Our customers who assemble small plastic housings still put every screw in by hand, and they can't find people for it. I'd like us to make a desktop automatic screw-tightening machine: someone loads a housing, presses start, and the machine takes loose screws, sets them one by one and tightens them. The first job is a housing 128 x 195 mm and 13 mm high with two 5.1 mm locating holes 102 mm apart, and four M2.5 x 6 cross-recess pan screws at about 0.4 N m. Later housings may be 200 x 250 mm and 80 mm tall, with screws anywhere on them. Aim for five seconds a screw, and for coming back to a taught point within 0.1 mm.

It has to carry 10 kg on the work side, fixture included, and 5 kg on the tool side, tool included. Speeds are 600 mm/s horizontally and 320 mm/s vertically. It gets a bench place 750 mm wide and 750 mm deep under a shelf at 800 mm, and two people must be able to lift it, so 50 kg at most. There's a normal 220 V socket, for a rating of 350 W, and shop air at 4 to 6 bar. Screws get dropped on these benches all day and mustn't jam the drives. Hands are close to it, so the emergency stop has to work even if the software hangs.

We'd sell about 300 a year at a middle price: cheaper than an industrial robot cell, but not a toy. We're a small builder of bench automation. Tooling has to pay back at that volume, so no moulds, and two fitters put everything together with hand tools.

**Design reasoning**

**Who moves: the work or the head**

The largest housing asks for 200 x 250 mm of reach and 80 mm of height. I take 300 x 300 x 100 mm of controlled stroke, because the screw pick-up has to lie inside it too.

A portal that travels over a fixed table would drag columns, beam and head along, some 17 kg by my estimate. A moving table carries 10 kg plus a saddle, and I size it for 12 kg. With 60 N of running force that is 60 / 12 = 5 m/s² against about 3.5. A fixed portal also keeps the bit on one line across the machine, at y 279 mm from the deck's front edge. The screw presenter can stand on that line at the left, and fetching a screw needs only X and Z. So the table moves in Y, and the head moves in X and Z on a fixed beam.

**One drive, three times**

All three axes use a closed-loop NEMA 23 stepper, a 20-tooth pulley of 3 mm pitch and a 15 mm belt. One turn is 60 mm, so 600 mm/s needs only 600 rpm. The pulley's pitch radius is 9.55 mm:

- X and Y: 1.2 N m / 9.55 mm = 125 N holding, 60 N rated running.
- Z: 1.9 N m / 9.55 mm = 199 N holding, 100 N rated running. A head at the 5 kg limit and its slider weigh about 5.5 kg, or 54 N, which leaves 46 N to accelerate them.

For Z I considered a ball screw with its motor on top. The Z unit already reaches 581 mm, and motor, brake and encoder add 128 mm before any coupling. That leaves too little under the 800 mm shelf for hoses to arch over it. With a belt, the motor sits behind the Z body. A belt doesn't hold a load without power, so this motor gets a 2 N m brake against 54 N x 9.55 mm = 0.5 N m.

At full pull the slack strand loses half the force. With 70 N in each strand, 70 - 125/2 = 7.5 N remains; Z needs 105 N for the same reason. The pulley then pulls its shaft sideways with 140 N, or 210 N on Z. I don't want that on a free shaft end, so a bracket holds a second bearing there. At the other end a jack screw draws out the idler's block, which is then clamped.

Y runs on two 12 mm rails with four blocks. X and Z have one 15 mm rail each, with two blocks. The bit hangs 143 mm in front of the X rail, so 5 kg gives 49 N x 0.143 m = 7 N m; the Z unit adds little, because its motor hangs behind the rail. Across a 15 mm rail that is a couple of roughly 250 N in each block, which such blocks carry easily, with a static rating of some 5 kN each. A second X rail would be stiffer, but the belt already fills the beam beside the first.

**Keeping screws out of the belts**

Each carriage is a U whose cheeks pass either side of a fixed cover, 1 mm from its edges. A screw that falls on the Y cover can't drop straight onto the belt. The slots that remain face sideways on Y and forwards on X and Z. Bellows would also close those, but they take up stroke at both ends.

**Pressing a screw without crushing it**

I choose vacuum pick-up over blowing screws through a hose. It costs a trip to the presenter for every screw, but a different screw needs only another bit and nozzle tip, and the presenter set to suit.

The Z axis could push the screw home, but then the whole head would have to follow the thread. Instead, Z stands the carried screw on its hole, and a 16 mm air cylinder feeds only the screwdriver. At 5 bar it pushes 100 N, too much for M2.5 in plastic, so a spring sits between rod and driver slide. The stroke is stopped at 40 mm before the spring closes. The bit meets the screw after 23.3 mm, and the spring takes the other 16.7 mm. At 1.35 N/mm from a 15 N preload that is 37 N at the start and 29 N when the 6 mm screw is home, plus some 8 N from the weight of screwdriver and slide. A vane on the slide reports the depth.

The bit runs in a bronze bush in the nozzle body, which also holds the vacuum. The sprung tip has 5.3 N of preload; suction pulls it up with 0.07 N/mm² x 50 mm² = 3.5 N, so it stays out while it carries a screw.

**Holding the housing**

The work drops onto a round and a diamond pin. A toggle clamp pushes a bar with rubber pads against its side. A third pin stops a housing that is put in the wrong way round. The plate comes off with four screws, and two dowels bring the next fixture to the same place.

**What 300 a year pays for**

Apart from simple drilling jigs, extrusion dies are the only tooling I allow. Side members, columns, Y bed, Y cover, X beam and Z body are 6063 sections, sawn to length. Rail seats carry 0.5 mm of stock and are milled with their threads in one set-up, since an extruded face isn't straight enough for a rail. Carriages, end blocks and head pieces are milled from 6061. Console, deck, panels and tray are laser-cut steel, bent where needed. Small round pieces are turned. Rails, motors, screwdriver, presenter, cylinder, valves and all electrics but the controller board are bought.

**Stop circuit, leads and hoses**

The stop button opens both channels of a safety relay. The board brakes the axes at once; 0.2 s later two contactors in series cut drivers, valves and screwdriver, whatever the board does. Stopping from 600 mm/s in 60 ms takes 18 mm and 12 kg x 10 m/s² = 120 N, just under the 125 N holding force. A stepper gives less at speed; with only the rated 60 N the stop would take 0.12 s and 36 mm.

Thirteen outside leads plug into the rear panel. Those for X climb the left column. Those for Z and the tool climb the right one and pass a drag chain on the beam with three air tubes.

**Building and servicing it**

The frame is dowelled and screwed first. The Y unit is built on the bench and lowered in; the console follows, then the wired tray comes up from below. The X unit goes onto the columns, then Z unit, head, chain, fixture, presenter and air parts. Two deck panels slide in before the outside leads are plugged in, and they are the service lids. The X belt clamp unscrews through holes in the back of the beam, so the Z unit stays on for a belt change.

**Check against the brief**

- Reach: met. Between soft limits the strokes are 300, 300 and 100 mm. The presenter takes the left end, so screws can be set from x -122 to +141 mm, 263 mm wide. While a screw is picked up, the lowered head plate reaches x -83, 51 mm above the table, so a taller housing has to stand to the right of that; 224 mm remain. A screw deep in a narrow well needs a longer nozzle tip, as this one stands only 13 mm out of its body. An 80 mm housing passes under a carried screw with about 24 mm to spare.
- First housing and 0.4 N m: met; the clutch covers 0.3 to 1.6 N m.
- Shop air from 4 bar: met for the cylinder, which then pushes 80 N against the spring's 37 N. Not shown for the ejector; its data must confirm 0.7 bar of vacuum at that pressure.
- Five seconds a screw: to be tested. I estimate four, of which 0.8 s is 13.3 turns at 1,000 rpm.
- 0.1 mm repeatability: to be tested. With a 1,000-line encoder one count is 60 / 4,000 = 0.015 mm, but the beam is an open channel and may twist. Plain torsion gives about 0.8 mrad under the driving force, some 0.15 mm at the nozzle; the bolted ends should reduce that. The taught point counts when the screw meets its hole, though. Only the tip's spring pushes then, with some 6 N once it has given 1 mm, against 37 N for driving: 0.15 x 6 / 37 = 0.02 mm. The head's weight twists the beam alike each time. Whether screws still run in straight with the full 0.15 mm has to be tried too.
- 10 kg, 5 kg and the speeds: met on motor force, with the stop from full speed to be tested because its margin is thin.
- Bench place: met, at about 660 wide, 680 deep with plugs and cable bends, and 720 high with the head up. The air supply hose, as drawn, runs out to x 460 mm and makes the width some 790 mm, so it must be led off to the rear instead.
- 50 kg: estimated at 44 kg without the changes named in this list, to be weighed with them.
- 350 W: to be tested. The 24 V loads reach 11.7 A x 24 V = 281 W and the screwdriver 48 W, before losses in the supplies. All at once that would pass 350 W, but the axes stand still while a screw is driven.
- Dropped screws: missed. Those that fall straight stay on the covers, but one that bounces can still enter a side slot. Brush strips must close the slots on all three axes. The carriages pass the edges of these slots with only 1 mm to spare, so where the strips can sit has to be worked out, and then their drag on the cheeks has to be measured.
- Stop without software: missed. Only the power is cut without it, 0.2 s after the button. If the board hangs in mid-move, X or Y can run on for 600 mm/s x 0.2 s = 120 mm and then coast, and Z for 64 mm until its brake closes, so this delay must go: X and Y need power-off brakes too, and the relay itself must close all three and drop the contactors at once. There is no height for a brake under the Y motor, so its place has to be worked out, and the run-on that remains has to be judged in the risk assessment. No valve dumps the air at a stop; without power the feed valve lifts the screwdriver off the work. Venting for service is missed too, as air stays in the machine while someone works on it. A lockable hand valve must go ahead of the air filter, with a regulator that lets the air flow back, and its place has to be worked out. Once vented, the screwdriver can sink 40 mm under its 8 N, which leaves the bit 15 mm out of the tip. Nothing catches the head if the Z belt breaks. A catch that doesn't depend on the belt must stop it and hold its 54 N, and needs room in the Z unit.
- Hands close to it: still open. Nothing keeps them out of the moving table and head. An interlocked guard or a light curtain, wired to the safety relay, must do so, and its room within the bench place has to be worked out.
- Two fitters with hand tools: to be tried on the first machine. The clinch nuts need a press, so the sheets must come with them already set.
- Middle price and tooling: not costed. No moulds are needed, but parts, labour and the six extrusion dies have to be priced for 300 a year before release.

The model that follows doesn't have the brushes, the guard or light curtain, the X and Y brakes with the relay's new wiring, the head's catch, or the vent valve with its regulator yet, and all five changes hold up its release. The guard, the brakes, the head's catch and the vent valve keep people from being hurt. Without the brushes, you wouldn't get the machine you asked for.

design.py (build123d, millimetres) builds the pieces and their assembly, and ends with product, the parts list, where each made piece names the folder of its shop programs. Its other words: bodies: what moves as one, the first standing still; joins: how the copies of a body hold; joints: a tree, each at 0 in the pose drawn; stops: copies that meet at the end of a range; loops: pins that close a linkage; couples: gears, screws, belts and cables; springs: their two ends; cables: drawn only; order: each copy with the way it comes from, and how far; show: about six seconds of the product at work; carries: the load of its use; yearly: how many are made in a year; spec: the ratings, loads, sizes and flows of such a product; drives: what moves each axis; tools: tool points with their payload. Part 1 of 5:

FILE: design.py
"""Desktop screw-driving robot: fixed portal, belt-driven X, Y and Z, air-fed screwdriver with a vacuum nozzle."""
import math
from collections import defaultdict
from contextlib import contextmanager

from build123d import *


# ---------------------------------------------------------------- sizes
# Base
HALF, DEPTH, DECK = 220, 500, 120  # half width, deck length, deck height
SHEET, BEND = 1.5, 1.5  # casing sheet and its inside bend radius
FOOT_H = 15
UNDER = FOOT_H + SHEET
SIDE_H, SIDE_WALL, SIDE_TOP = DECK - UNDER, 5, 27
T_SLOT = 15  # from the outer face
SIDE_ROUND = 0.5  # on the side members' long edges that a hand meets
SPARE_NUT_Y = (185, 486)  # a spare nut is parked in the left and the right slot
SLOPE, NOSE = 49, -78  # the console's angle, and y of its lip
CONSOLE_TOP, CONSOLE_RETURN = 10, -56  # y at which its two flanges end
GROOVE_Z, GROOVE_W, GROOVE_DEEP = 115.8, 2, 3  # the deck panels' grooves
DECK_FLANGE, DECK_FIX, DECK_FIX_DOWN = 19, (-55, 55), 11  # the deck panels' rear flange and its screws
CROSS_Y, CROSS_W, CROSS_H, CROSS_PITCH = (35, 240, 385), 30, 20, 16
BED_PIN_Y, BED_PIN_SLOT = 9, 2  # the bed's dowels, behind the middle of the outer cross members: one in a hole, one in a slot
FLANGE_X = HALF - 17  # line of the screws under the side members
FOOT_Y, BOTTOM_Y, CONSOLE_SCREW_Y = (45, 455), (-40, 180, 320, 488), -64
REAR_SCREWS = [(s * (HALF - 4), z) for s in (-1, 1) for z in (21, 112)]
STOP_AT, START_AT, SCREEN_AT = (-171, -61), (-94, -61), (54, -59)  # on the console's slope
BUTTON_HOLE, LEGEND, LEGEND_UP = 22.3, (40, 14), 42
SCREEN, WINDOW, SCREEN_CUT, SCREEN_STUDS = (172, 110), (114, 86), (140, 94), (158, 80)

# Linear axes, each in its own frame: u along the travel, v across it, w up from the motor's flange
FLOOR, BELT_W, WEB_W, WEB_T, COVER_W, COVER_T, CHEEK_W = 6, 22, 35, 8, 46, 2, 50
BELT_PITCH, BELT_WIDTH, TEETH = 3, 15, 20  # HTD 3M
PITCH_R = TEETH * BELT_PITCH / (2 * math.pi)
BELT_BACK, BELT_LAND, BELT_TIP = PITCH_R + 0.85, PITCH_R - 0.38, PITCH_R - 1.55
MOTOR_SIDE, MOTOR_HOLES, MOTOR_PILOT, MOTOR_SHAFT = 56.4, 47.14, 38.1, 8  # NEMA 23
SHAFT_L, SHAFT_BEARING = 38, (8, 16, 5)  # the shaft's end runs in a ball bearing 688: bore, outside, width
OUTBOARD_W, OUTBOARD_HALF, OUTBOARD_LEG, OUTBOARD_FIX, OUTBOARD_GRIP = 32, 11, (-28, -20, -13), [(-24, -6.5), (-24, 6.5)], 24.5  # that bearing's bracket
BUFFER_D, BUFFER_L, BUFFER_V = 10, 12, (-33, 33)  # a pair stops 12 kg from 600 mm/s in 4.6 mm
OVERRUN = 7.5  # everything but the buffers stays clear so far past each end of the travel; the controller's limits lie 2 inside it
CLAMP_L, CLAMP_FOOT, CLAMP_FIX, CLAMP_GRIP, JAW_T = 36, 9, [(-13, 3.5), (13, 3.5)], 20, 1.5
BLOCK_SINK = 3  # counterbores of the guide blocks' screws
JAW_V, HOME_VANE = 10.35, (14, (17, 29))
JAW_SCREWS = [(u, BELT_W + w) for u in (-6, 6) for w in (-10.1, 10.1)]
TENSION_T, TENSION_U, TENSION_W, TENSION_SCREWS, TAKE_UP = 6, (-8, 19), 34, [(12, -12), (12, 12)], 2
JACK_W, JACK_L, JACK_IN = FLOOR + TENSION_T / 2, {"Y": 20, "X": 30, "Z": 16}, 7  # the screw that draws the tension block outward, and its thread in the block
ANCHOR, ANCHOR_FIX = (11, TENSION_W, 7), [(0, -12), (0, 12)]
IDLER_W, IDLER_L, BEARING = 13, 18, (5, 11, 5)  # ball bearing 685: bore, outside, width
SENSOR_HOLES, SENSOR_BASE, SENSOR_T = 19, 3.5, 7
# Miniature profile rails: rail width, height, hole pitch, seat of the screw's head; block top, gap, width, length, steel length, holes along, across, thread depth
GUIDE = {9: (9, 6.5, 20, 3, 10, 2, 20, 28.9, 18.9, 10, 15, 3), 12: (12, 8, 25, 3.5, 13, 3, 27, 45.4, 32.4, 20, 20, 3.5), 15: (15, 10, 40, 5.5, 16, 4, 32, 42.1, 26.7, 20, 25, 4)}
SEAT_15, SEAT_12, SEAT_STOCK, RAIL_V = WEB_W - 16, WEB_W - 13, 0.5, -20
AXES = {
    "Y": dict(half=245, at=92, web=(-81, 81), cheeks=(-57, 81), gap=(58, 66), top=62, belt=0, motor=-210, idler=192, clamp=1, rail=12, rails=(-26, 26), length=480, blocks=(-55, 55)),
    "X": dict(half=220, at=-135, web=(-56, 56), cheeks=(-52, 52), gap=(36, 44), top=CHEEK_W, belt=15, motor=-191, idler=199, clamp=10, rail=15, rails=(RAIL_V,), length=430, blocks=(-27, 27)),
    "Z": dict(half=128, at=12, web=(-86, 42), cheeks=(-40, 40), gap=(41, 50), top=CHEEK_W + 1, belt=15, motor=-97, idler=107, clamp=-16, rail=15, rails=(RAIL_V,), length=240, blocks=(-50, 12)),
}
BED_Z, BED_HALF, BED_FIX = 107, 57, 26
BED_PORT, Y_COVER_PORT, Y_COVER_TOP, END_T = (44, 29.5), (53, 47), 50.5, 5

# Portal
COLUMN, COLUMN_H, COLUMN_Y, COLUMN_RIB = (30, 100), 355, 450, 20
COLUMN_SCREW_Z, COLUMN_PIN_Z = (40, 92), 66
COLUMN_TOP_PINS = [(-9, -COLUMN_RIB), (9, COLUMN_RIB)]  # on the right column
BLOCK_TOP_SCREWS = [(10.5, 27 * (k - 1.5)) for k in range(4)]  # on the right end block: fixing points for a guard or a lamp
BEAM_Y, BEAM_Z, BEAM_HALF, BEAM_WALL, LEDGE, LEDGE_T = 446, 409, 48, 3, 46, 4
BEAM_PORTS, BEAM_PINS = [(42, 27), (RAIL_V, 9), (-33, -4)], [(-26.5, 4), (43, 18)]
X_COVER, X_COVER_SCREWS = (500, 70), [(u, v) for u in (-245.5, 245.5) for v in (-22, 22)]
Z_HALF, Z_WALL, Z_CAP, Z_MID, Z_PORTS = 53, 2, 10, 443, [(-46.5, 27), (46.5, 27)]
Z_COVER_W, Z_COVER_PITCH = 80, 50
Z_FIX = [(u, v) for u in (-36, 36) for v in (-40, 40)]  # on the X carriage
Z_PINS = [(0, -40), (0, 40)]

# Head, from the middle of the head plate's lower front edge
HEAD_Z, HEAD_PLATE = 275, (104, 10, 197)
HEAD_Y = BEAM_Y - CHEEK_W - AXES["Z"]["top"] - HEAD_PLATE[1]
HEAD_FIX = [(u, v) for u in (-22.5, 22.5) for v in (-45.5, 45.5)]  # on the Z slider
HEAD_PINS = [(0, -45.5), (0, 45.5)]
SLIDER_Z = Z_MID - AXES["Z"]["at"] - HEAD_Z
BIT_X, BIT_Y, DRIVER_D = -9, -56, 35
FEED_RAIL_Z, FEED_RAIL_L, FEED_BLOCK_Z = 124, 140, 117
DATUM, RAIL_GROOVE, BLOCK_GROOVE = 1, 14, 29  # rail and block lie against the left shoulder of grooves so deep and wide
SLIDE_BACK, SLIDE_FRONT, SLIDE_SINK = 2 * DATUM - GUIDE[12][4], -21, 4
GRIP_Z, GRIP = 153, (52, 20)  # the split clamp: height of its middle; width and height
GRIP_SCREWS = [(x, z) for x in (-21, 21) for z in (-5, 5)]
GRIP_FIX, GRIP_PINS, HOLDER_PINS = [(-20, 5), (20, -5)], [(-20, -5), (20, 5)], (-12, 12)  # dowels put saddle and nozzle holder on the bit's line
FEED_STROKE, STOP_TUBE, FLOAT = 40, 35, 20  # a stop tube in the cylinder ends the stroke, so that only the spring presses on the screw
CYL_X, CYL_Y, CYL_Z, CYL_PORTS = 28.5, -38, 190, (6, 121)
BRACKET_T, BRACKET_W, BRACKET_FIX = 9, 22, (-6, 6)
LUG_Z, LUG_T, LUG_FIX = 110, 10, (14, 32)
SHOULDER_L, COLLAR_L, COLLAR_FLANGE, COLLAR_FLATS = 30, 25, 4, 14
SPRING_D, SPRING_WIRE, SPRING_FREE = 16, 1.4, 52
SPRING_L = SHOULDER_L + COLLAR_L - COLLAR_FLANGE - LUG_T
HOLDER_Z, HOLDER_H, HOLDER_FIX, HOLDER_FLANGE = 2, 16, (-19, 19), 10
NOZZLE_PORT, NOZZLE_FLAT, NOZZLE_ROOM, TIP_TOP, TIP_END, TIP_TRAVEL, TIP_FLAT = -7, 8, 10, -2, -30, 5, 3.3
TIP_SPRING_D, TIP_SPRING_WIRE, TIP_SPRING_FREE, TIP_SPRING_COILS = 7, 0.6, 20.5, 7  # 5.3 to 8.3 N, against 3.5 N of suction on the tip
TIP_PRESS = 1  # the tip gives so much on the presenter and on the work
DEPTH_AT, DEPTH_CLIP_Z, VANE_FIX, VANE_HOLES = (-38.5, 47), 78, (99, 111), [(-10, 8), (8, 8), (8, 17)]
HEAD_SPARE_HOLE = (44, 192)

# Top of the Z unit, and the drag chain
CAP_TOP = Z_MID + AXES["Z"]["half"] + Z_CAP
ARM_T, ARM_SPACER, ARM_FIX = 3, 10, [(-5, 6), (22, 6), (8.5, 17)]  # in the Z unit's v and w
EJECTOR_FIX = [(38, 38), (50, 38)]
FILTER_FIX = [(40, 2), (48, 2)]
SWITCH_FIX = [(5, -30), (25, -30)]
LINK, LINKS, LINK_BEND, LOCKED_BEND, CHAIN_R, CHAIN_H, CHAIN_W = 33, 19, 36, 5, 68.5, 22, 44
CHAIN_Y, CHAIN_Z, CHAIN_FROM, CHAIN_TO = 469, BEAM_Z + BEAM_HALF + 11.5, 143, -122
CHAIN_FIX = [(20, -11), (20, 11)]
LANES, COMB_X = {"Z": 12, "tool": 1, "air": -11}, 33  # the bundles in the chain; each is tied to a tooth of both end brackets

# Fixture, from the middle of its plate's upper front edge
FIXTURE_Y, FIXTURE = 69, (184, 153, 8)
FIXTURE_FIX, FIXTURE_PINS = [(x, y) for x in (-62, 62) for y in (50, 112)], [(-62, 81), (62, 64)]
FIXTURE_SPARE_HOLES = [(-76, 15), (-76, 56)]
PUSH_RAILS, PUSH_RAIL_X, PUSH_RAIL_L, PUSH_BLOCK_X, PUSHER_X, PUSHER_W = (23, 134), -40, 60, -24.5, -22.5, 27
TOGGLE_AT, TOGGLE_CRANK, TOGGLE_LINK, TOGGLE_PAST, TOGGLE_H, TOGGLE_STROKE = (-88, 81), 11, 15, 3, 12, 12
TOGGLE_FIX = [(x, y) for x in (8, 26) for y in (-14, 14)]
WORK_H, WORK_PINS, LOCATORS, LOCATOR_H, LOCATOR_GRIP = 13, [(42, 24), (42, 126)], [(70, 8.5, 0), (13, 141, 180)], 22, 14.5
WORK_PIN_D, PIN_NOSE, PIN_LAND = 5, (2, 7), 0.8  # the locating pins' lead and its length; the diamond pin's lands allow 0.3 of pitch either way
FOULING_PIN = (76, 133.5)  # work that is turned round lands on it
PAD, PAD_SQUEEZE, PAD_Y, SEAT_SINK = (10, 5), 0.8, (47.5, 101.5), 5  # the pusher's rubber pads, and the depth of the screws' seats
WORK_HOLES = [(-21 + 7.4 * i, y) for i in range(11) for y in (143, 161, 179) if y == 179 or i > 5]

# Presenter and air parts
FEEDER_X, FEEDER, FEEDER_STEP, FEEDER_FOOT = -320, (198, 130, 139), (123, 71), 6
PICKUP = (176, 75)
SHELF_X, SHELF = (-331, -139), (166, 8)
SHELF_SLOT_Y, CLIP_X, CLIP = 76, (22, 156), (10, 17, 19)
SUPPORT, SUPPORT_FIX = (79, 130, 72), [(y, -50) for y in (-45, 45)]
VALVE_Y, VALVE_Z, VALVE_HOLES = COLUMN_Y - COLUMN_RIB - 9, (353, 256), (-7.5, 7.5)
AIR_AT, AIR_FIX_Z = (278, 395, 134), 170

TRAY_Z, TRAY, TRAY_Y, TRAY_T = UNDER + 8, (370, 430), 235, 2  # every plug and fuse lies under a deck panel, between the cross members
TRAY_FIX = [(x, y) for x in (-175, 175) for y in (30, 235, 440)]
SUPPLY_AT, SUPPLY_HOLES = (0, 132), [(x, y) for x in (-75, 75) for y in (-25, 25)]
BOX_X, BOX_Y, BOX_HOLES = {"X": -65, "Y": 50, "Z": 140, "tool": -150}, 308, [(0, -56), (0, 56)]
MAINS_FILTER_AT, MAINS_FILTER_HOLES, MAINS_CLIPS = (-70, 425), [(0, -32), (0, 32)], [(-3, 355), (-3, 290)]
BOARD_AT, BOARD, BOARD_LIFT = (125, 137), (160, 100, 1.6), 8
BOARD_HOLES = [(x, y) for x in (-75, 75) for y in (-45, 45)] + [(0, -23), (0, 27)]
DIN_AT, DIN_L, DIN_HOLES = (-125, 137), 180, [(-84, 0), (84, 0)]
RELAY_U, CONTACTOR_U, TERMINALS_U = -69, (7.5, -37.5), 54  # along the rail, from the front
TRAY_EARTHS, PANEL_EARTH_AT, FRAME_EARTH_X, CONSOLE_EARTH_X = [(-155, 390), (-135, 382), (115, 382)], (-122, 26), -95, -150
BOARD_PLUGS = {  # keyed sockets, from the board's middle
    "power": (-72, 10), "X drive": (-61, 41), "Y drive": (-42, 41), "Z drive": (-23, 41), "presenter": (-7.5, 41), "screwdriver": (6, 41), "fan": (20, 41), "brake": (32, 41), "feed valve": (44, 41), "vacuum valve": (56, 41),
    "stop": (-62, -41), "start": (-51, -41), "screen": (-37, -41), "X home": (-20, -41), "Y home": (-6, -41), "Z home": (8, -41), "depth": (22, -41), "vacuum": (36, -41)}
INLET_AT, INLET_EARS, FAN_AT, USB_AT, FAN_HOLES = (-122, 62), (-20, 20), (-64, 62), (52, 76), 50
# Round connectors GX16 and GX12, by their thread: flange and ring, the socket's length outside and inside the panel, its bore, the nut's flats, the plug's length
CONNECTOR = {16: (19, 10, 13.5, 13.2, 18, 38), 12: (15, 8, 11.5, 9.6, 14, 33)}
CONTACT = (1.5, 6)  # their pins: diameter and length
SOCKETS = {  # size, x and z on the rear panel
    "X motor": (16, -192, 76), "X encoder": (16, -164, 76), "X home": (12, -164, 42), "presenter": (12, -192, 42),
    "Z motor": (16, 192, 42), "Z encoder": (16, 164, 42), "brake": (12, 136, 42), "Z home": (12, 108, 42),
    "feed valve": (12, 192, 76), "vacuum valve": (12, 164, 76), "screwdriver": (16, 136, 76), "depth": (12, 108, 76), "vacuum": (12, 80, 76)}
CLIP_BAND, CLIP_LEG = 1.2, 8  # nylon P-clips: the band, and from the cable to the screw

# Sections and places that follow from these
RISE = math.tan(math.radians(SLOPE))
SIDE_CUT = SHEET / math.sin(math.radians(SLOPE)) + 0.5  # y at which the side member's mitre meets its top
SIDE_NOSE = NOSE + 3.5
SIDE_SECTION = [(0, 0, SIDE_ROUND), (0, SIDE_H, SIDE_ROUND), (4 - T_SLOT, SIDE_H, SIDE_ROUND), (4 - T_SLOT, SIDE_H - 2.5), (7 - T_SLOT, SIDE_H - 2.5), (7 - T_SLOT, SIDE_H - 9), (-7 - T_SLOT, SIDE_H - 9),
                (-7 - T_SLOT, SIDE_H - 2.5), (-4 - T_SLOT, SIDE_H - 2.5), (-4 - T_SLOT, SIDE_H, SIDE_ROUND), (-SIDE_TOP, SIDE_H, SIDE_ROUND), (-SIDE_TOP, GROOVE_Z + GROOVE_W - UNDER),
                (GROOVE_DEEP - SIDE_TOP, GROOVE_Z + GROOVE_W - UNDER), (GROOVE_DEEP - SIDE_TOP, GROOVE_Z - UNDER), (-SIDE_TOP, GROOVE_Z - UNDER), (-SIDE_TOP, BED_Z - UNDER + 0.5),
                (-SIDE_WALL, BED_Z - UNDER + 0.5), (-SIDE_WALL, 9), (-9, 9), (-9, 6), (-25, 6), (-25, 0)]
CROSS_Z = BED_Z - CROSS_H / 2
LINE_Y = HEAD_Y + BIT_Y  # the bit's line, and the presenter's middle
CONSOLE_FOLD = [(CONSOLE_TOP, SHEET), (SHEET / RISE, SHEET), (NOSE, NOSE * RISE), (NOSE, FOOT_H - DECK), (CONSOLE_RETURN, FOOT_H - DECK)]
DECK_X = (BED_HALF - GROOVE_DEEP + 0.6, HALF - SIDE_TOP + GROOVE_DEEP - 0.6)
DECK_MID, DECK_FIX_Z = sum(DECK_X) / 2, GROOVE_Z + SHEET - DECK_FIX_DOWN
DECK_FOLD = [(0, -DECK_FLANGE), (0, 0), (0.2 - DEPTH - 2 * SHEET, 0)]
DECK_SCREW_X = [side * DECK_MID + x for side in (-1, 1) for x in DECK_FIX]
BOXES_AT = [(x, BOX_Y) for x in BOX_X.values()]
BED_Y = DEPTH - AXES["Y"]["half"]
BED_PINS = [(BED_Y - CROSS_Y[0] - BED_PIN_Y, BED_FIX), (BED_Y - CROSS_Y[-1] - BED_PIN_Y, -BED_FIX)]
JACK_U = {key: axis["idler"] + TENSION_U[1] - JACK_IN + JACK_L[key] for key, axis in AXES.items()}  # under the screw's head
ANCHOR_AT = (JACK_U["Y"] - ANCHOR[0] / 2, AXES["Y"]["belt"])
Z_ON_X = [(Z_MID - BEAM_Z - v, u) for u, v in Z_FIX], [(Z_MID - BEAM_Z - v, u) for u, v in Z_PINS]
COLUMN_X = HALF + COLUMN[0] / 2
END_BLOCK_H, END_BLOCK_GRIP = BEAM_Z + BEAM_HALF - FOOT_H - COLUMN_H, 36
Z_X, Z_Y = AXES["X"]["at"], BEAM_Y - CHEEK_W
TRAY_TOP = TRAY_Z + TRAY_T
BOARD_Z = TRAY_TOP + BOARD_LIFT
VALVE_X = HALF + COLUMN[0]
TABLE_TOP = BED_Z + AXES["Y"]["top"] + FIXTURE[2]
SHELF_TOP = DECK + SHELF[1]

# Idler, pulley and motors
AXLE_COLLAR = IDLER_W - FLOOR
CLIP_GROOVE = AXLE_COLLAR + IDLER_L + 0.1
AXLE_SEAT, AXLE_TIGHT, AXLE_R, GROOVE = 8, 0.04, BEARING[0] / 2, (4, 0.8)  # its seat in the block, its radius in the bearings, and the groove for E-clip DIN 6799 4
AXLE = [(3.7, 0.2), ((AXLE_SEAT + AXLE_TIGHT) / 2, 1), ((AXLE_SEAT + AXLE_TIGHT) / 2, TENSION_T), (4.75, TENSION_T), (4.75, TENSION_T + 0.5), (3.4, TENSION_T + 0.5), (3.4, AXLE_COLLAR),
        (AXLE_R, AXLE_COLLAR), (AXLE_R, CLIP_GROOVE + 1.7), (2.2, CLIP_GROOVE + 2)]
IDLER_FLANGE, IDLER_FLANGE_R, IDLER_BORE, IDLER_SEAT = 1, 11, 9.5, BEARING[1] - 0.015
OUTBOARD_SEAT, OUTBOARD_LIP = SHAFT_BEARING[1] - 0.01, 14
RELIEF_DEEP = SHAFT_L + 1 - WEB_W
HUB_W, SET_SCREW_W = 5, 9
MOTOR_L, ENCODER_L, BRAKE_L = {"Y": 56, "X": 56, "Z": 76}, 20, 32

# Small pieces of the head
SADDLE_BACK, CAP_FRONT, GRIP_GAP = SLIDE_FRONT - BIT_Y, -22, 1
COLLAR = [(5.5, 0), (6, 0.5), (6, COLLAR_L - COLLAR_FLANGE), (SPRING_D / 2, COLLAR_L - COLLAR_FLANGE), (SPRING_D / 2, COLLAR_L - 0.4), (SPRING_D / 2 - 0.4, COLLAR_L)]
VANE_Z = 65
NOZZLE = [(8, -17), (9, -16), (9, 0), (5.99, 0), (5.99, HOLDER_H + 0.5), (5.5, HOLDER_H + 1)]
NOZZLE_BORE, BIT_BORE, BIT_BUSH = 8.02, 4.4, (4.08, 7.99, 4)  # the bush (bore, outside, length) guides the bit, and its narrow gap holds the vacuum
BUSH_SEAT, BUSH_CHAMFER, BIT_D = BIT_BUSH[1] - 0.02, 0.25, 3.97  # the bit's shank is 4 h9
TIP = [(3.1, TIP_END), (3.25, TIP_END + 0.3), (3.25, -23), (3.995, -22), (3.995, TIP_TOP - 0.3), (3.7, TIP_TOP)]
DRIVEN, BIT_SEATED = (5, 2.1, 6), 0.7  # the screw driven, ISO 7045 M2.5 x 6: head, its height, length; the bit's end above the head's underside
DRIVEN_TURNS = round(360 * DRIVEN[2] / 0.45)  # degrees, at a pitch of 0.45
TIP_BORE, HEAD_SEAT = 4.5, (DRIVEN[0] + 0.2, 1.2)
TIP_STOP, TIP_AIR = [(NOZZLE_PORT - half - TIP_TRAVEL, NOZZLE_PORT + half) for half in (1.5, 2.7)]  # the two flats
ARM_Z = ARM_SPACER + ARM_T
EJECTOR_AT = (sum(v for v, _ in EJECTOR_FIX) / 2, -EJECTOR_FIX[0][1], 0)
FILTER_PLACE, SWITCH_PLACE = ((sum(v for v, _ in fix) / 2, -fix[0][1], ARM_Z) for fix in (FILTER_FIX, SWITCH_FIX))

# Fixture, toggle clamp and presenter
PUSHER_Y, PUSHER_TOP = sum(PUSH_RAILS) / 2, 16
SCREW_SEATS = [(86, 24), (2, 24), (86, 123), (12, 206)]
CLIP_SCREW = 12  # from the bend's outside
CLIP_FOLD = [(-CLIP[1], 0), (0, 0), (0, CLIP[2])]
SUPPORT_FOLD = [(-SUPPORT[0], -SUPPORT[1] / 2), (0, -SUPPORT[1] / 2), (0, SUPPORT[1] / 2), (-SUPPORT[0], SUPPORT[1] / 2)]
CRANK_PIN = (TOGGLE_CRANK * math.cos(math.radians(TOGGLE_PAST)), TOGGLE_H - TOGGLE_CRANK * math.sin(math.radians(TOGGLE_PAST)))
PLUNGER_PIN = CRANK_PIN[0] + math.sqrt(TOGGLE_LINK ** 2 - (TOGGLE_H - CRANK_PIN[1]) ** 2)
PLUNGER_END = PUSHER_X - PUSHER_W / 2 - TOGGLE_AT[0]
OPEN_REACH = PLUNGER_PIN - TOGGLE_STROKE
TOGGLE_OPEN = TOGGLE_PAST + math.degrees(math.acos((TOGGLE_CRANK ** 2 + OPEN_REACH ** 2 - TOGGLE_LINK ** 2) / (2 * TOGGLE_CRANK * OPEN_REACH)))
GRIP_FROM, GRIP_WAY = (16, 0, 24), (math.cos(math.radians(55)), 0, math.sin(math.radians(55)))
LID, LID_T, FEEDER_RIM, OUTLET_FIX = (37, 95), 2.5, 3, [(189, -18), (189, 24), (168, 24)]
FEEDER_WALL, ROCKER_CUT = FEEDER[1] / 2 - SHEET, ((10, 22), (39.5, 56.5))
FEEDER_SCREWS = [(22, 134), (110, 134), (116, 80), (147, 64), (191, 33), (6, 29)]
FEEDER_PLUG = (45, 30)
FEEDER_END_SCREWS, FEEDER_DISPLAY = [(-31, 20), (0, 20), (31, 20), (0, 43), (0, 50)], (20, 114)
FEEDER_HOLES = FEEDER_SCREWS + [(x, CLIP_SCREW + 1) for x in CLIP_X]

# Screwdriver and air fittings
SHELL = [(10, 35, 36, 14), (32, 35.6, 37.5, 14), (54, 36.6, 39, 14), (76, 37.6, 40.5, 14), (98, 38, 41, 14), (116, 36.8, 40, 14), (128, 33.5, 37, 13), (138, 27.5, 30, 11), (145, 22, 23, 10)]  # z, width, depth, corner
BIT_END = -156
ELBOW_H, ELBOW_REACH = 11, 20
VALVE_OUT, VALVE_EXHAUST, VALVE_FACE = (8, -8), (15, -15), 13.5
SEPARATOR, AIR_OUT, Y_LEGS, Y_TOP = 42, (-9, 70, 18), (-5.5, 5.5), 36
EJECTOR, GAUGE_PORT = (23, 14, 19), (-8, 7, 15)
FILTER_AT = (-3, -14, 24)

# Directions, threads and holes
UP, DOWN, RIGHT, LEFT, BACK, FRONT = (0, 0, 1), (0, 0, -1), (1, 0, 0), (-1, 0, 0), (0, 1, 0), (0, -1, 0)
CUT = Mode.SUBTRACT
G8, G4 = 9.728, 13.157  # pipe threads G1/8 and G1/4
THREAD_PITCH = {3: 0.5, 4: 0.7, 5: 0.8, 6: 1, 16: 1.5, 22: 1.5, 30: 1.5, G8: 0.907, G4: 1.337}
CLEARANCE = {3: 3.4, 4: 4.5, 5: 5.5, 6: 6.6}
COUNTERBORE = {3: 6.5, 4: 7.5, 5: 9.5, 6: 11}
CLINCH = {3: (4.2, 6.3, 1.5), 4: (5.4, 7.9, 2)}  # self-clinching nuts: hole, body, height
TOOTHED_T = {4: 0.5, 5: 0.6}  # toothed washers DIN 6798
PIN_TIGHT, PIN_FREE = -0.02, (0.02, 0.1)  # seats of dowel pins; of a pair, the first locates the mating piece and the second only clocks it
PIN_SEAT = 5  # depth of a blind seat for the free end of a dowel 4 x 10


# ---------------------------------------------------------------- features
def aim(at, way, x=None):
    """A place whose z axis points that way."""
    return Plane(at, x_dir=x or (BACK if abs(way[0]) > 0.9 else RIGHT), z_dir=way).location


def square(a, b=None):
    """The four corners of a centred hole pattern."""
    return [(i * a / 2, j * (b or a) / 2) for i in (-1, 1) for j in (-1, 1)]


def block(xs, ys, zs, mode=Mode.ADD):
    with Locations((sum(xs) / 2, sum(ys) / 2, sum(zs) / 2)):
        Box(abs(xs[1] - xs[0]), abs(ys[1] - ys[0]), abs(zs[1] - zs[0]), mode=mode)


def rods(places, way, d, length, mode=Mode.ADD):
    with Locations(*[aim(at, way) for at in places]):
        Cylinder(d / 2, length, align=(Align.CENTER, Align.CENTER, Align.MIN), mode=mode)


def drill(places, way, d, depth, point=False):
    rods(places, way, d, depth, CUT)
    if point:
        with Locations(*[aim(Vector(at) + Vector(way) * depth, way) for at in places]):
            Cone(d / 2, 0, d / 2 / math.tan(math.radians(59)), align=(Align.CENTER, Align.CENTER, Align.MIN), mode=CUT)


def tap(places, way, m, depth, blind=True):
    """Tapped holes; a blind one is drilled three pitches deeper."""
    if blind:
        drill(places, way, m - THREAD_PITCH[m], depth + 3 * THREAD_PITCH[m], point=True)
    drill(places, way, m, depth)


def ream(places, way, d, depth, deeper=1):
    """Blind reamed holes, drilled 0.2 under."""
    drill(places, way, round(d) - 0.2, depth + deeper, point=True)
    drill(places, way, d, depth)


def pin_seats(places, way, d, depth):
    for at, play in zip(places, PIN_FREE):
        drill([at], way, d + play, depth)


def blind_pin_seats(places, way, d, depth, deeper=0):
    locating, clocking = places
    ream([locating], way, d + PIN_FREE[0], depth, deeper)
    drill([clocking], way, d + PIN_FREE[1], depth, point=True)


def counterbore(places, way, m, depth, sink):
    drill(places, way, CLEARANCE[m], depth)
    drill(places, way, COUNTERBORE[m], sink)


def outline(*corners):
    """A face through corners (a, b) or (a, b, radius)."""
    with BuildSketch() as face:
        Polygon(*[c[:2] for c in corners], align=None)
        for a, b, radius in (c for c in corners if len(c) == 3):
            fillet(face.vertices().sort_by_distance((a, b, 0))[0], radius)
    return face.sketch


def prism(plane, face, length, mode=Mode.ADD):
    extrude(plane * face, amount=length, dir=plane.z_dir, mode=mode)


def slots(places, way, length, width, depth, along=RIGHT):
    """Slots with round ends; length is between the ends' centres."""
    with BuildSketch() as face:
        SlotCenterToCenter(length, width)
    for at in places:
        prism(Plane(at, x_dir=along, z_dir=way), face.sketch, depth, CUT)


def rounded(a, b, radius):
    return outline(*[(x, y, radius) for x, y in ((-a / 2, -b / 2), (a / 2, -b / 2), (a / 2, b / 2), (-a / 2, b / 2))])


def turned(*profile, mode=Mode.ADD):
    """A body of revolution about z through (radius, z)."""
    revolve(Plane.XZ * outline(*profile), Axis.Z, mode=mode)


def hexagon(at, way, flats, length, mode=Mode.ADD):
    with BuildSketch() as face:
        RegularPolygon(flats / 2, 6, major_radius=False)
    prism(Plane(aim(at, way)), face.sketch, length, mode)


def folded(*outside):
    """The section of a bent sheet whose outer face runs anticlockwise through these corners."""
    points = [Vector(*p) for p in outside]
    normals = [(b - a).normalized().rotate(Axis.Z, 90) for a, b in zip(points, points[1:])]
    inside = [p + (m + n) * (SHEET / (1 + m.dot(n))) for p, m, n in zip(points, normals[:1] + normals, normals + normals[-1:])]
    face = lambda line, radius: [(p.X, p.Y, radius) if 0 < k < len(line) - 1 else (p.X, p.Y) for k, p in enumerate(line)]
    return outline(*face(points, BEND + SHEET), *face(inside, BEND)[::-1])


def mirrored(half):
    """The left side of a symmetric section, from its right side."""
    return [(-c[0], *c[1:]) for c in half[::-1]]


# ---------------------------------------------------------------- base
def side_member(side):
    """Origin at the foot of the outer face, under the deck's front edge."""
    with BuildPart() as member:
        prism(Plane.XZ.offset(-DEPTH), outline(*SIDE_SECTION), DEPTH - SIDE_NOSE)
        prism(Plane.YZ.offset(1), outline((SIDE_CUT, SIDE_H), (SIDE_NOSE - 1, SIDE_H), (SIDE_NOSE - 1, SIDE_H + (SIDE_NOSE - 1 - SIDE_CUT) * RISE)), -SIDE_TOP - 2, CUT)
        drill([(0, y + s * CROSS_PITCH / 2, CROSS_Z - UNDER) for y in CROSS_Y for s in (-1, 1)], LEFT, CLEARANCE[5], SIDE_WALL)
        drill([(0, y, CROSS_Z - UNDER) for y in CROSS_Y], LEFT, 4 + PIN_FREE[0], SIDE_WALL)
        drill([(0, COLUMN_Y + s * COLUMN_RIB, z - UNDER) for z in COLUMN_SCREW_Z for s in (-1, 1)], LEFT, CLEARANCE[6], SIDE_WALL)
        pin_seats([(0, COLUMN_Y + s * COLUMN_RIB, COLUMN_PIN_Z - UNDER) for s in (-1, 1)], LEFT, 5, SIDE_WALL)
        tap([(FLANGE_X - HALF, y, 0) for y in (*BOTTOM_Y, CONSOLE_SCREW_Y)], UP, 4, 6, blind=False)
        tap([(FLANGE_X - HALF, y, 0) for y in FOOT_Y], UP, 5, 6, blind=False)
        tap([(x - HALF, DEPTH, z - UNDER) for x, z in REAR_SCREWS if x > 0], FRONT, 4, 8)
        if side < 0:
            tap([(0, LINE_Y + y, SIDE_H + z) for y, z in SUPPORT_FIX], LEFT, 5, SIDE_WALL, blind=False)
            mirror(about=Plane.YZ, mode=Mode.REPLACE)
    return member.part


def make_right_side_member():
    return side_member(1)


def make_left_side_member():
    return side_member(-1)


def make_cross_member():
    end = HALF - SIDE_WALL
    with BuildPart() as bar:
        Box(2 * end, CROSS_W, CROSS_H)
        for side in (-1, 1):
            tap([(side * end, s * CROSS_PITCH / 2, 0) for s in (-1, 1)], (-side, 0, 0), 5, 13)
            ream([(side * end, 0, 0)], (-side, 0, 0), 4 + PIN_TIGHT, 7, deeper=0)
        tap([(FRAME_EARTH_X, CROSS_W / 2, 0)], FRONT, 4, 8.5)
        drill([(s * BED_FIX, 0, -CROSS_H / 2) for s in (-1, 1)], UP, CLEARANCE[5], CROSS_H)
        ream([(BED_FIX, BED_PIN_Y, CROSS_H / 2)], DOWN, 4 + PIN_FREE[0], PIN_SEAT, deeper=0)
        slots([(-BED_FIX, BED_PIN_Y, CROSS_H / 2)], DOWN, BED_PIN_SLOT, 4 + PIN_FREE[0], PIN_SEAT, BACK)
    return bar.part


SLOPE_FACE = Plane((0, 0, 0), x_dir=RIGHT, z_dir=(0, -math.sin(math.radians(SLOPE)), math.cos(math.radians(SLOPE))))


def make_console():
    """Origin at the middle of the deck's front edge."""
    with BuildPart() as console:
        prism(Plane.YZ.offset(-HALF), folded(*CONSOLE_FOLD), 2 * HALF)
        drill([(x, CONSOLE_SCREW_Y, FOOT_H - DECK) for x in (-FLANGE_X, FLANGE_X, CONSOLE_EARTH_X)], UP, CLEARANCE[4], SHEET)
        with BuildSketch(SLOPE_FACE):
            with Locations(STOP_AT, START_AT):
                Circle(BUTTON_HOLE / 2)  # 22 mm push buttons, IEC 60947-5-1
            with Locations(SCREEN_AT):
                RectangleRounded(*SCREEN_CUT, 2)
                with Locations(*square(*SCREEN_STUDS)):
                    Circle(CLEARANCE[3] / 2)
        extrude(amount=-SHEET, mode=CUT)
    return console.part


def make_deck_panel():
    """A lid that slides out to the rear; origin on the outside of its bend. The middle hole takes its earth screw."""
    width = DECK_X[1] - DECK_X[0]
    with BuildPart() as panel:
        prism(Plane.YZ.offset(-width / 2), folded(*DECK_FOLD), width)
        drill([(x, 0, -DECK_FIX_DOWN) for x in (0, *DECK_FIX)], FRONT, CLEARANCE[4], SHEET)
    return panel.part


def make_bottom_panel():
    with BuildPart() as panel:
        block((-HALF, HALF), (CONSOLE_RETURN + 0.5, DEPTH), (0, SHEET))
        drill([(s * FLANGE_X, y, 0) for s in (-1, 1) for y in BOTTOM_Y] + [(x, y, 0) for x, y in TRAY_FIX], UP, CLEARANCE[4], SHEET)
        drill([(s * FLANGE_X, y, 0) for s in (-1, 1) for y in FOOT_Y], UP, CLEARANCE[5], SHEET)
        slots([(12 * k, -5, 0) for k in range(-8, 9)], UP, 40, 4, SHEET, BACK)  # cooling air comes in here
    return panel.part


def make_rear_panel():
    with BuildPart() as panel:
        with BuildSketch(Plane.XZ):
            with Locations((0, (FOOT_H + DECK) / 2)):
                RectangleRounded(2 * HALF, DECK - FOOT_H, 1)
            with Locations(*REAR_SCREWS, PANEL_EARTH_AT, *[(FAN_AT[0] + x, FAN_AT[1] + z) for x, z in square(FAN_HOLES)]):
                Circle(CLEARANCE[4] / 2, mode=CUT)
            with Locations(INLET_AT):
                RectangleRounded(27.8, 47.8, 2, mode=CUT)  # IEC 60320 C14 inlet
            for k in range(-3, 4):
                with Locations((FAN_AT[0], FAN_AT[1] + 7 * k)):
                    SlotOverall(56 - 2 * k * k, 4, mode=CUT)
            for size, x, z in SOCKETS.values():
                with Locations((x, z)):
                    Circle(size / 2 + 0.15, mode=CUT)
            for side in (-1, 1):  # notches for the deck panels and their earth terminals
                with Locations((side * DECK_MID, DECK)):
                    Rectangle(DECK_X[1] - DECK_X[0] + 1.2, 12, mode=CUT)
                with Locations((side * (DECK_MID + 13), DECK)):
                    RectangleRounded(42, 39, 3, mode=CUT)
            with Locations(USB_AT):
                Circle(BUTTON_HOLE / 2, mode=CUT)
        extrude(amount=-SHEET)
        drill([(INLET_AT[0] + x, 0, INLET_AT[1]) for x in INLET_EARS], BACK, CLINCH[3][0], SHEET)
        drill([(x, 0, DECK_FIX_Z) for x in DECK_SCREW_X], BACK, CLINCH[4][0], SHEET)
    return panel.part


def around(at, pattern, z=0):
    return [(at[0] + x, at[1] + y, z) for x, y in pattern]


def crosswise(pattern):
    """The holes of a unit that is given a quarter turn."""
    return [(-y, x) for x, y in pattern]


TRAY_NUTS = [p for at in BOXES_AT for p in around(at, BOX_HOLES)] + around(DIN_AT, crosswise(DIN_HOLES)) + around(MAINS_FILTER_AT, crosswise(MAINS_FILTER_HOLES)) + around((0, 0), TRAY_EARTHS + MAINS_CLIPS)


def make_tray():
    with BuildPart() as tray:
        prism(Plane((0, TRAY_Y, 0)), rounded(*TRAY, 5), TRAY_T)
        drill(around(SUPPLY_AT, crosswise(SUPPLY_HOLES)), UP, CLEARANCE[4], TRAY_T)
        drill(around(BOARD_AT, crosswise(BOARD_HOLES)), UP, CLEARANCE[3], TRAY_T)
        drill(TRAY_NUTS + around((0, 0), TRAY_FIX), UP, CLINCH[4][0], TRAY_T)
    return tray.part


def make_controller_board():
    with BuildPart() as board:
        prism(Plane.XY, rounded(*BOARD[:2], 2), BOARD[2])
        drill(around((0, 0), BOARD_HOLES), UP, 3.2, BOARD[2])
    return board.part


# ---------------------------------------------------------------- linear axes
def rail_holes(size, length):
    pitch = GUIDE[size][2]
    count = int((length - 10) // pitch) + 1
    return [pitch * (k - (count - 1) / 2) for k in range(count)]


def block_holes(size):
    return square(*GUIDE[size][9:11])


def travel(axis):
    """The carriage's least and greatest u, where its buffers meet the ends."""
    return -axis["half"] + BUFFER_L - axis["web"][0], axis["half"] - BUFFER_L - axis["web"][1]


def home_u(axis):
    return travel(axis)[0] + axis["clamp"] - CLAMP_L / 2 - OVERRUN - SENSOR_T / 2


def lead_hole(axis):
    """Where the home switch's lead passes the floor."""
    return home_u(axis) + 20, axis["belt"] - 5


def seat(axis):
    return WEB_W - GUIDE[axis["rail"]][4]


def drive_holes(axis):
    """What every axis body has in its floor: seats for rail, motor, bearing bracket, tension block and home switch."""
    belt = axis["belt"]
    tap([(u, v, seat(axis)) for v in axis["rails"] for u in rail_holes(axis["rail"], axis["length"])], DOWN, 3, 6.5)
    drill([(axis["motor"], belt, FLOOR)], DOWN, MOTOR_PILOT + 0.1, FLOOR)
    tap(around((axis["motor"], belt), square(MOTOR_HOLES)), UP, 5, FLOOR + (2 if belt == 0 else 0), blind=belt == 0)
    tap(around((axis["idler"], belt), TENSION_SCREWS, FLOOR) + around((axis["motor"], belt), OUTBOARD_FIX, FLOOR), DOWN, 4, FLOOR, blind=False)
    tap([(home_u(axis), belt + s * SENSOR_HOLES / 2, FLOOR) for s in (-1, 1)], DOWN, 3, FLOOR, blind=False)
    drill([(*lead_hole(axis), FLOOR)], DOWN, 6.5, FLOOR)


def bed_section(stock=0):
    low, top = GROOVE_Z - BED_Z, SEAT_12 + stock
    half = [(BED_HALF, 0), (BED_HALF, low), (BED_HALF - GROOVE_DEEP, low), (BED_HALF - GROOVE_DEEP, low + GROOVE_W), (BED_HALF, low + GROOVE_W), (BED_HALF, WEB_W - 1), (40, WEB_W - 1), (40, SEAT_12 - 1)]
    voids = [[(33, 4), (51, 4), (51, 17), (33, 17)], [(48, 21), (54, 21), (54, 31), (48, 31)]]
    right = [(34, SEAT_12 - 1), (34, SEAT_12 + 1.5), (32 - stock, SEAT_12 + 1.5), (32 - stock, top), (19.5, top), (19.5, FLOOR)]  # with the rail's shoulder
    left = [(33, SEAT_12 - 1), (33, top), (19.5, top), (19.5, FLOOR)]
    return half + right + mirrored(half + left), voids + [mirrored(void) for void in voids]


def floor_section(stock):
    """Floor and rail seat of the X beam and the Z body, from +v to -v."""
    top, shoulder = SEAT_15 + stock, RAIL_V - GUIDE[15][0] / 2
    return [(RAIL_V + 8, FLOOR), (RAIL_V + 8, top), (shoulder + stock, top), (shoulder + stock, SEAT_15 + 2), (shoulder - 2.5, SEAT_15 + 2), (shoulder - 2.5, FLOOR)]


def wall_section(outer, wall, bead=22):
    """A side wall with the bead for its end screw, from the outside in."""
    inner = outer - wall
    return [(outer, COVER_W), (inner, COVER_W), (inner, 32), (outer - 12, 32), (outer - 12, bead), (inner, bead), (inner, FLOOR)]


def beam_section(stock=0):
    wall = wall_section(BEAM_HALF, BEAM_WALL, BEAM_PINS[1][1] - 4)
    rib = [(-38, 0), (-38, -9), (-28, -9), (-28, 0)]
    ledge = [(BEAM_HALF - LEDGE_T, 0), (BEAM_HALF - LEDGE_T, -LEDGE), (BEAM_HALF, -LEDGE)]  # the drag chain lies on it
    return wall + floor_section(stock) + [(BEAM_WALL - BEAM_HALF, FLOOR), (BEAM_WALL - BEAM_HALF, COVER_W), (-BEAM_HALF, COVER_W), (-BEAM_HALF, 0)] + rib + ledge, []


def z_section(stock=0):
    wall = wall_section(Z_HALF, Z_WALL)
    return wall + floor_section(stock) + mirrored(wall) + [(-Z_HALF, 0), (Z_HALF, 0)], []


def profile(section, half):
    """An extrusion along u."""
    prism(Plane.YZ.offset(-half), outline(*section[0]), 2 * half)
    for void in section[1]:
        prism(Plane.YZ.offset(-half), outline(*void), 2 * half, CUT)


def end_taps(ports, half, m, depth):
    for end in (-1, 1):
        tap([(end * half, v, w) for v, w in ports], (-end, 0, 0), m, depth)


def make_y_bed():
    axis = AXES["Y"]
    with BuildPart() as bed:
        profile(bed_section(), axis["half"])
        drive_holes(axis)
        tap([(BED_Y - y, s * BED_FIX, 0) for y in CROSS_Y for s in (-1, 1)], UP, 5, 11.5)
        ream(around((0, 0), BED_PINS), UP, 4 + PIN_TIGHT, 7, deeper=0)
        tap(around(ANCHOR_AT, ANCHOR_FIX, FLOOR), DOWN, 4, FLOOR, blind=False)
        end_taps([BED_PORT, *mirrored([BED_PORT])], axis["half"], 4, 10)
    return bed.part


def y_cover_section():
    half = [(BED_HALF, Y_COVER_TOP), (BED_HALF, Y_COVER_TOP - 6.5), (BED_HALF - 8, Y_COVER_TOP - 6.5), (BED_HALF - 8, Y_COVER_TOP - 5)]
    return half + mirrored(half), []


def make_y_cover():
    with BuildPart() as cover:
        profile(y_cover_section(), AXES["Y"]["half"])
        end_taps([Y_COVER_PORT, *mirrored([Y_COVER_PORT])], AXES["Y"]["half"], 3, 8)
    return cover.part


def make_y_end_plate():
    low = DECK + SHEET - BED_Z
    with BuildPart() as plate:
        prism(Plane.YZ, outline((-BED_HALF, low), (BED_HALF, low), (BED_HALF, Y_COVER_TOP, 1), (-BED_HALF, Y_COVER_TOP, 1)), END_T)
        for (v, w), m in ((BED_PORT, 4), (Y_COVER_PORT, 3)):
            drill([(0, s * v, w) for s in (-1, 1)], RIGHT, CLEARANCE[m], END_T)
    return plate.part


def make_x_beam():
    axis = AXES["X"]
    with BuildPart() as beam:
        profile(beam_section(), axis["half"])
        drive_holes(axis)
        end_taps(BEAM_PORTS, axis["half"], 5, 12)
        for end in (-1, 1):
            blind_pin_seats([(end * axis["half"], v, w) for v, w in BEAM_PINS], (-end, 0, 0), 4, PIN_SEAT)
        tap([(CHAIN_FROM + x, BEAM_HALF, BEAM_Y - CHAIN_Y + y) for x, y in CHAIN_FIX], FRONT, 4, LEDGE_T, blind=False)
        drill(around((axis["at"] + axis["clamp"], axis["belt"]), CLAMP_FIX), UP, 7, FLOOR)  # a key reaches the belt clamp's screws here
    return beam.part


def make_z_body():
    axis = AXES["Z"]
    with BuildPart() as body:
        profile(z_section(), axis["half"])
        drive_holes(axis)
        end_taps(Z_PORTS, axis["half"], 5, 12)
        drill(around((0, 0), Z_ON_X[0], FLOOR), DOWN, CLEARANCE[4], FLOOR)
        pin_seats(around((0, 0), Z_ON_X[1], FLOOR), DOWN, 4, FLOOR)
    return body.part


def carriage(axis, screws, m, pins):
    """A U whose cheeks pass either side of the cover; origin under its middle, in the plane of the motor's flange."""
    (inner, outer), top, face = axis["gap"], axis["top"], WEB_W + WEB_T
    with BuildPart() as part:
        block(axis["web"], (-outer, outer), (WEB_W, face))
        for side in (-1, 1):
            block(axis["cheeks"], (side * inner, side * outer), (face, top))
        fixings = [p for u in axis["blocks"] for v in axis["rails"] for p in around((u, v), block_holes(axis["rail"]), face)]
        clamp = around((axis["clamp"], axis["belt"]), CLAMP_FIX, face)
        if axis is AXES["X"]:
            tap(clamp, DOWN, 3, WEB_T, blind=False)
        else:
            fixings += clamp
        counterbore(fixings, DOWN, 3, WEB_T, BLOCK_SINK)
        tap(around((0, 0), screws, top), DOWN, m, 10)
        ream(around((0, 0), pins, top), DOWN, 4 + PIN_TIGHT, 6)
        for u, way in zip(axis["web"], (RIGHT, LEFT)):
            tap([(u, v, WEB_W + WEB_T / 2) for v in BUFFER_V], way, 4, 7)
        relief = axis["motor"] + OUTBOARD_HALF + OVERRUN + 1 - travel(axis)[0] - axis["web"][0]  # it passes over the bearing bracket
        prism(Plane((axis["web"][0], axis["belt"], WEB_W)), rounded(2 * relief, 2 * OUTBOARD_HALF + 3, 8.5), RELIEF_DEEP, CUT)
    return part.part


def on_saddle(points):
    return [(BED_Y - AXES["Y"]["at"] - FIXTURE_Y - y, x) for x, y in points]


def make_y_saddle():
    return carriage(AXES["Y"], on_saddle(FIXTURE_FIX), 4, on_saddle(FIXTURE_PINS))


def make_x_carriage():
    return carriage(AXES["X"], Z_FIX, 4, Z_PINS)


def make_z_slider():
    return carriage(AXES["Z"], HEAD_FIX, 5, HEAD_PINS)


def belt_clamp(from_behind):
    """Both ends of the belt lie in its teeth; the vane at its end works the home switch."""
    end, floor = CLAMP_L / 2, 7.9
    with BuildPart() as clamp:
        block((-end, end), (-1, JAW_V), (CLAMP_FOOT, WEB_W))
        block((-end - HOME_VANE[0], -end), (-1, 1), HOME_VANE[1])
        block((-end, end), (floor, JAW_V), (BELT_W - 7.8, BELT_W + 7.8), CUT)
        for k in range(-5, 6):
            block((k * BELT_PITCH - 0.55, k * BELT_PITCH + 0.55), (floor, 9.15), (BELT_W - 6, BELT_W + 6))
        tap([(u, JAW_V, w) for u, w in JAW_SCREWS], FRONT, 3, JAW_V + 1, blind=False)
        if from_behind:
            counterbore(around((0, 0), CLAMP_FIX, CLAMP_FOOT), UP, 3, WEB_W - CLAMP_FOOT, WEB_W - CLAMP_FOOT - CLAMP_GRIP)
        else:
            tap(around((0, 0), CLAMP_FIX, WEB_W), DOWN, 3, 6.5)
    return clamp.part


def make_belt_clamp():
    return belt_clamp(False)


def make_x_belt_clamp():
    """Screwed on through the back of the beam, so that the Z unit stays on when the belt is changed."""
    return belt_clamp(True)


def make_belt_jaw():
    with BuildPart() as jaw:
        prism(Plane((0, JAW_V, BELT_W), x_dir=RIGHT, z_dir=BACK), rounded(CLAMP_L, 2 * (WEB_W - BELT_W) - 0.2, 1), JAW_T)
        drill([(u, JAW_V, w) for u, w in JAW_SCREWS], BACK, 3.2, JAW_T)
    return jaw.part


def make_tension_block():
    """A jack screw draws it outward until each strand of the belt pulls 70 N (Z: 105 N); then it is clamped."""
    with BuildPart() as part:
        prism(Plane((sum(TENSION_U) / 2, 0, 0)), rounded(TENSION_U[1] - TENSION_U[0], TENSION_W, 2), TENSION_T)
        slots(around((0, 0), TENSION_SCREWS), UP, 2 * TAKE_UP, CLEARANCE[4], TENSION_T)
        drill([(0, 0, 0)], UP, AXLE_SEAT, TENSION_T)
        tap([(TENSION_U[1], 0, JACK_W - FLOOR)], LEFT, 3, JACK_IN + TAKE_UP + 1)
    return part.part

def make_tension_anchor():
    """Bears the head of the Y belt's jack screw."""
    with BuildPart() as anchor:
        prism(Plane.XY, rounded(*ANCHOR[:2], 1), ANCHOR[2])
        drill(around((0, 0), ANCHOR_FIX), UP, CLEARANCE[4], ANCHOR[2])
        drill([(ANCHOR[0] / 2, 0, JACK_W - FLOOR)], LEFT, CLEARANCE[3], ANCHOR[0])
    return anchor.part


def make_bearing_bracket():
    """Carries the end of the motor's shaft, so that the belt pulls between two bearings; the shaft centres it before it is screwed down."""
    (heel, back, front), side = OUTBOARD_LEG, OUTBOARD_HALF
    with BuildPart() as bracket:
        block((heel, back), (-side, side), (FLOOR, FLOOR + OUTBOARD_GRIP))
        block((back, front), (-side, side), (FLOOR, OUTBOARD_W))
        prism(Plane.XY.offset(OUTBOARD_W), outline((back, -side), (side, -side, 8), (side, side, 8), (back, side)), SHAFT_L - OUTBOARD_W)
        drill([(0, 0, OUTBOARD_W)], UP, OUTBOARD_SEAT, SHAFT_BEARING[2])
        drill([(0, 0, OUTBOARD_W)], UP, OUTBOARD_LIP, SHAFT_L - OUTBOARD_W)
        drill(around((0, 0), OUTBOARD_FIX, FLOOR), UP, CLEARANCE[4], OUTBOARD_GRIP)
    return bracket.part


def make_idler_axle():
    with BuildPart() as axle:
        turned((0, AXLE[0][1]), *AXLE, (0, AXLE[-1][1]))
        turned((GROOVE[0] / 2, CLIP_GROOVE), (3, CLIP_GROOVE), (3, CLIP_GROOVE + GROOVE[1]), (GROOVE[0] / 2, CLIP_GROOVE + GROOVE[1]), mode=CUT)
    return axle.part


# ---------------------------------------------------------------- portal
def column_section():
    x, y = COLUMN[0] / 2, COLUMN[1] / 2
    spans = [(3 - y, -COLUMN_RIB - 6), (6 - COLUMN_RIB, COLUMN_RIB - 6), (COLUMN_RIB + 6, y - 3)]
    return [(-x, -y), (x, -y), (x, y), (-x, y)], [[(3 - x, a), (x - 3, a), (x - 3, b), (3 - x, b)] for a, b in spans]


def column(side):
    """Origin in the middle of its foot."""
    face, ribs = COLUMN[0] / 2, (-COLUMN_RIB, COLUMN_RIB)
    with BuildPart() as part:
        prism(Plane.XY, outline(*column_section()[0]), COLUMN_H)
        for void in column_section()[1]:
            prism(Plane.XY, outline(*void), COLUMN_H, CUT)
        tap([(0, y, COLUMN_H) for y in ribs], DOWN, 6, 16)
        blind_pin_seats([(side * x, y, COLUMN_H) for x, y in COLUMN_TOP_PINS], DOWN, 4, PIN_SEAT)
        tap([(-side * face, y, z - FOOT_H) for y in ribs for z in COLUMN_SCREW_Z], (side, 0, 0), 6, 16)
        ream([(-side * face, y, COLUMN_PIN_Z - FOOT_H) for y in ribs], (side, 0, 0), 5 + PIN_TIGHT, 8, deeper=0)
        if side > 0:
            tap([(face, -COLUMN_RIB, z + dz - FOOT_H) for z in VALVE_Z for dz in VALVE_HOLES], LEFT, 3, 8)
            tap([(face, y, AIR_FIX_Z - FOOT_H) for y in ribs], LEFT, 4, 9)
    return part.part


def make_right_column():
    return column(1)


def make_left_column():
    return column(-1)


def end_block(side):
    """Origin in the middle of its foot."""
    face, middle = COLUMN[0] / 2, END_BLOCK_H - BEAM_HALF
    with BuildPart() as part:
        Box(*COLUMN, END_BLOCK_H, align=(Align.CENTER, Align.CENTER, Align.MIN))
        counterbore([(0, s * COLUMN_RIB, END_BLOCK_H) for s in (-1, 1)], DOWN, 6, END_BLOCK_H, END_BLOCK_H - END_BLOCK_GRIP)
        counterbore([(side * face, BEAM_Y - COLUMN_Y - w, middle + v) for v, w in BEAM_PORTS], (-side, 0, 0), 5, COLUMN[0], 5.5)
        tap([(u - side * COLUMN_X, -COLUMN[1] / 2, middle + v) for u, v in X_COVER_SCREWS if u * side > 0], BACK, 3, 7)
        tap([(side * x, y, END_BLOCK_H) for x, y in BLOCK_TOP_SCREWS], DOWN, 3, 7)
        ream([(-side * face, BEAM_Y - COLUMN_Y - w, middle + v) for v, w in BEAM_PINS], (side, 0, 0), 4 + PIN_TIGHT, 6)
        ream([(side * x, y, 0) for x, y in COLUMN_TOP_PINS], UP, 4 + PIN_TIGHT, 6)
        if side > 0:  # the X belt's jack screw
            counterbore([(face, BEAM_Y - COLUMN_Y - JACK_W, middle + AXES["X"]["belt"])], LEFT, 3, COLUMN[0], HALF + COLUMN[0] - JACK_U["X"])
    return part.part


def make_right_end_block():
    return end_block(1)


def make_left_end_block():
    return end_block(-1)


def make_x_cover():
    with BuildPart() as cover:
        prism(Plane.XY, rounded(*X_COVER, 1), COVER_T)
        drill(around((0, 0), X_COVER_SCREWS), UP, CLEARANCE[3], COVER_T)
    return cover.part


Z_COVER_SCREWS = square(2 * AXES["Z"]["half"] + Z_CAP, Z_COVER_PITCH)


def make_z_cover():
    with BuildPart() as cover:
        prism(Plane.XY, rounded(2 * (AXES["Z"]["half"] + Z_CAP), Z_COVER_W, 1), COVER_T)
        drill(around((0, 0), Z_COVER_SCREWS), UP, CLEARANCE[3], COVER_T)
    return cover.part


def z_cap(top):
    """Lies on z = 0, with x across the Z unit and its back edge on y = 0."""
    with BuildPart() as cap:
        prism(Plane((0, -COVER_W / 2, 0)), rounded(2 * Z_HALF, COVER_W, 1), Z_CAP)
        counterbore([(v, -w, Z_CAP) for v, w in Z_PORTS], DOWN, 5, Z_CAP, 5.5)
        tap([(s * Z_COVER_PITCH / 2, -COVER_W, Z_CAP / 2) for s in (-1, 1)], BACK, 3, 7)
        if top:
            tap([(v, -w, Z_CAP) for v, w in ARM_FIX], DOWN, 4, Z_CAP, blind=False)
            tap([(v, -w, Z_CAP) for v, w in EJECTOR_FIX], DOWN, 3, Z_CAP, blind=False)
        else:  # the Z belt's jack screw
            counterbore([(-AXES["Z"]["belt"], -JACK_W, Z_CAP)], DOWN, 3, Z_CAP, AXES["Z"]["half"] + Z_CAP - JACK_U["Z"])
    return cap.part


def make_z_top_cap():
    return z_cap(True)


def make_z_bottom_cap():
    return z_cap(False)


def make_chain_arm():
    """Reaches back from the top cap to the drag chain; same plan origin as the cap."""
    with BuildPart() as arm:
        prism(Plane((20.5, 36.5, 0)), rounded(69, 119, 4), ARM_T)
        drill([(v, -w, 0) for v, w in ARM_FIX], UP, CLEARANCE[4], ARM_T)
        drill(around((CHAIN_TO - Z_X, CHAIN_Y - Z_Y), CHAIN_FIX), UP, CLINCH[4][0], ARM_T)
        tap([(v, -w, 0) for v, w in FILTER_FIX + SWITCH_FIX], UP, 3, ARM_T, blind=False)
    return arm.part
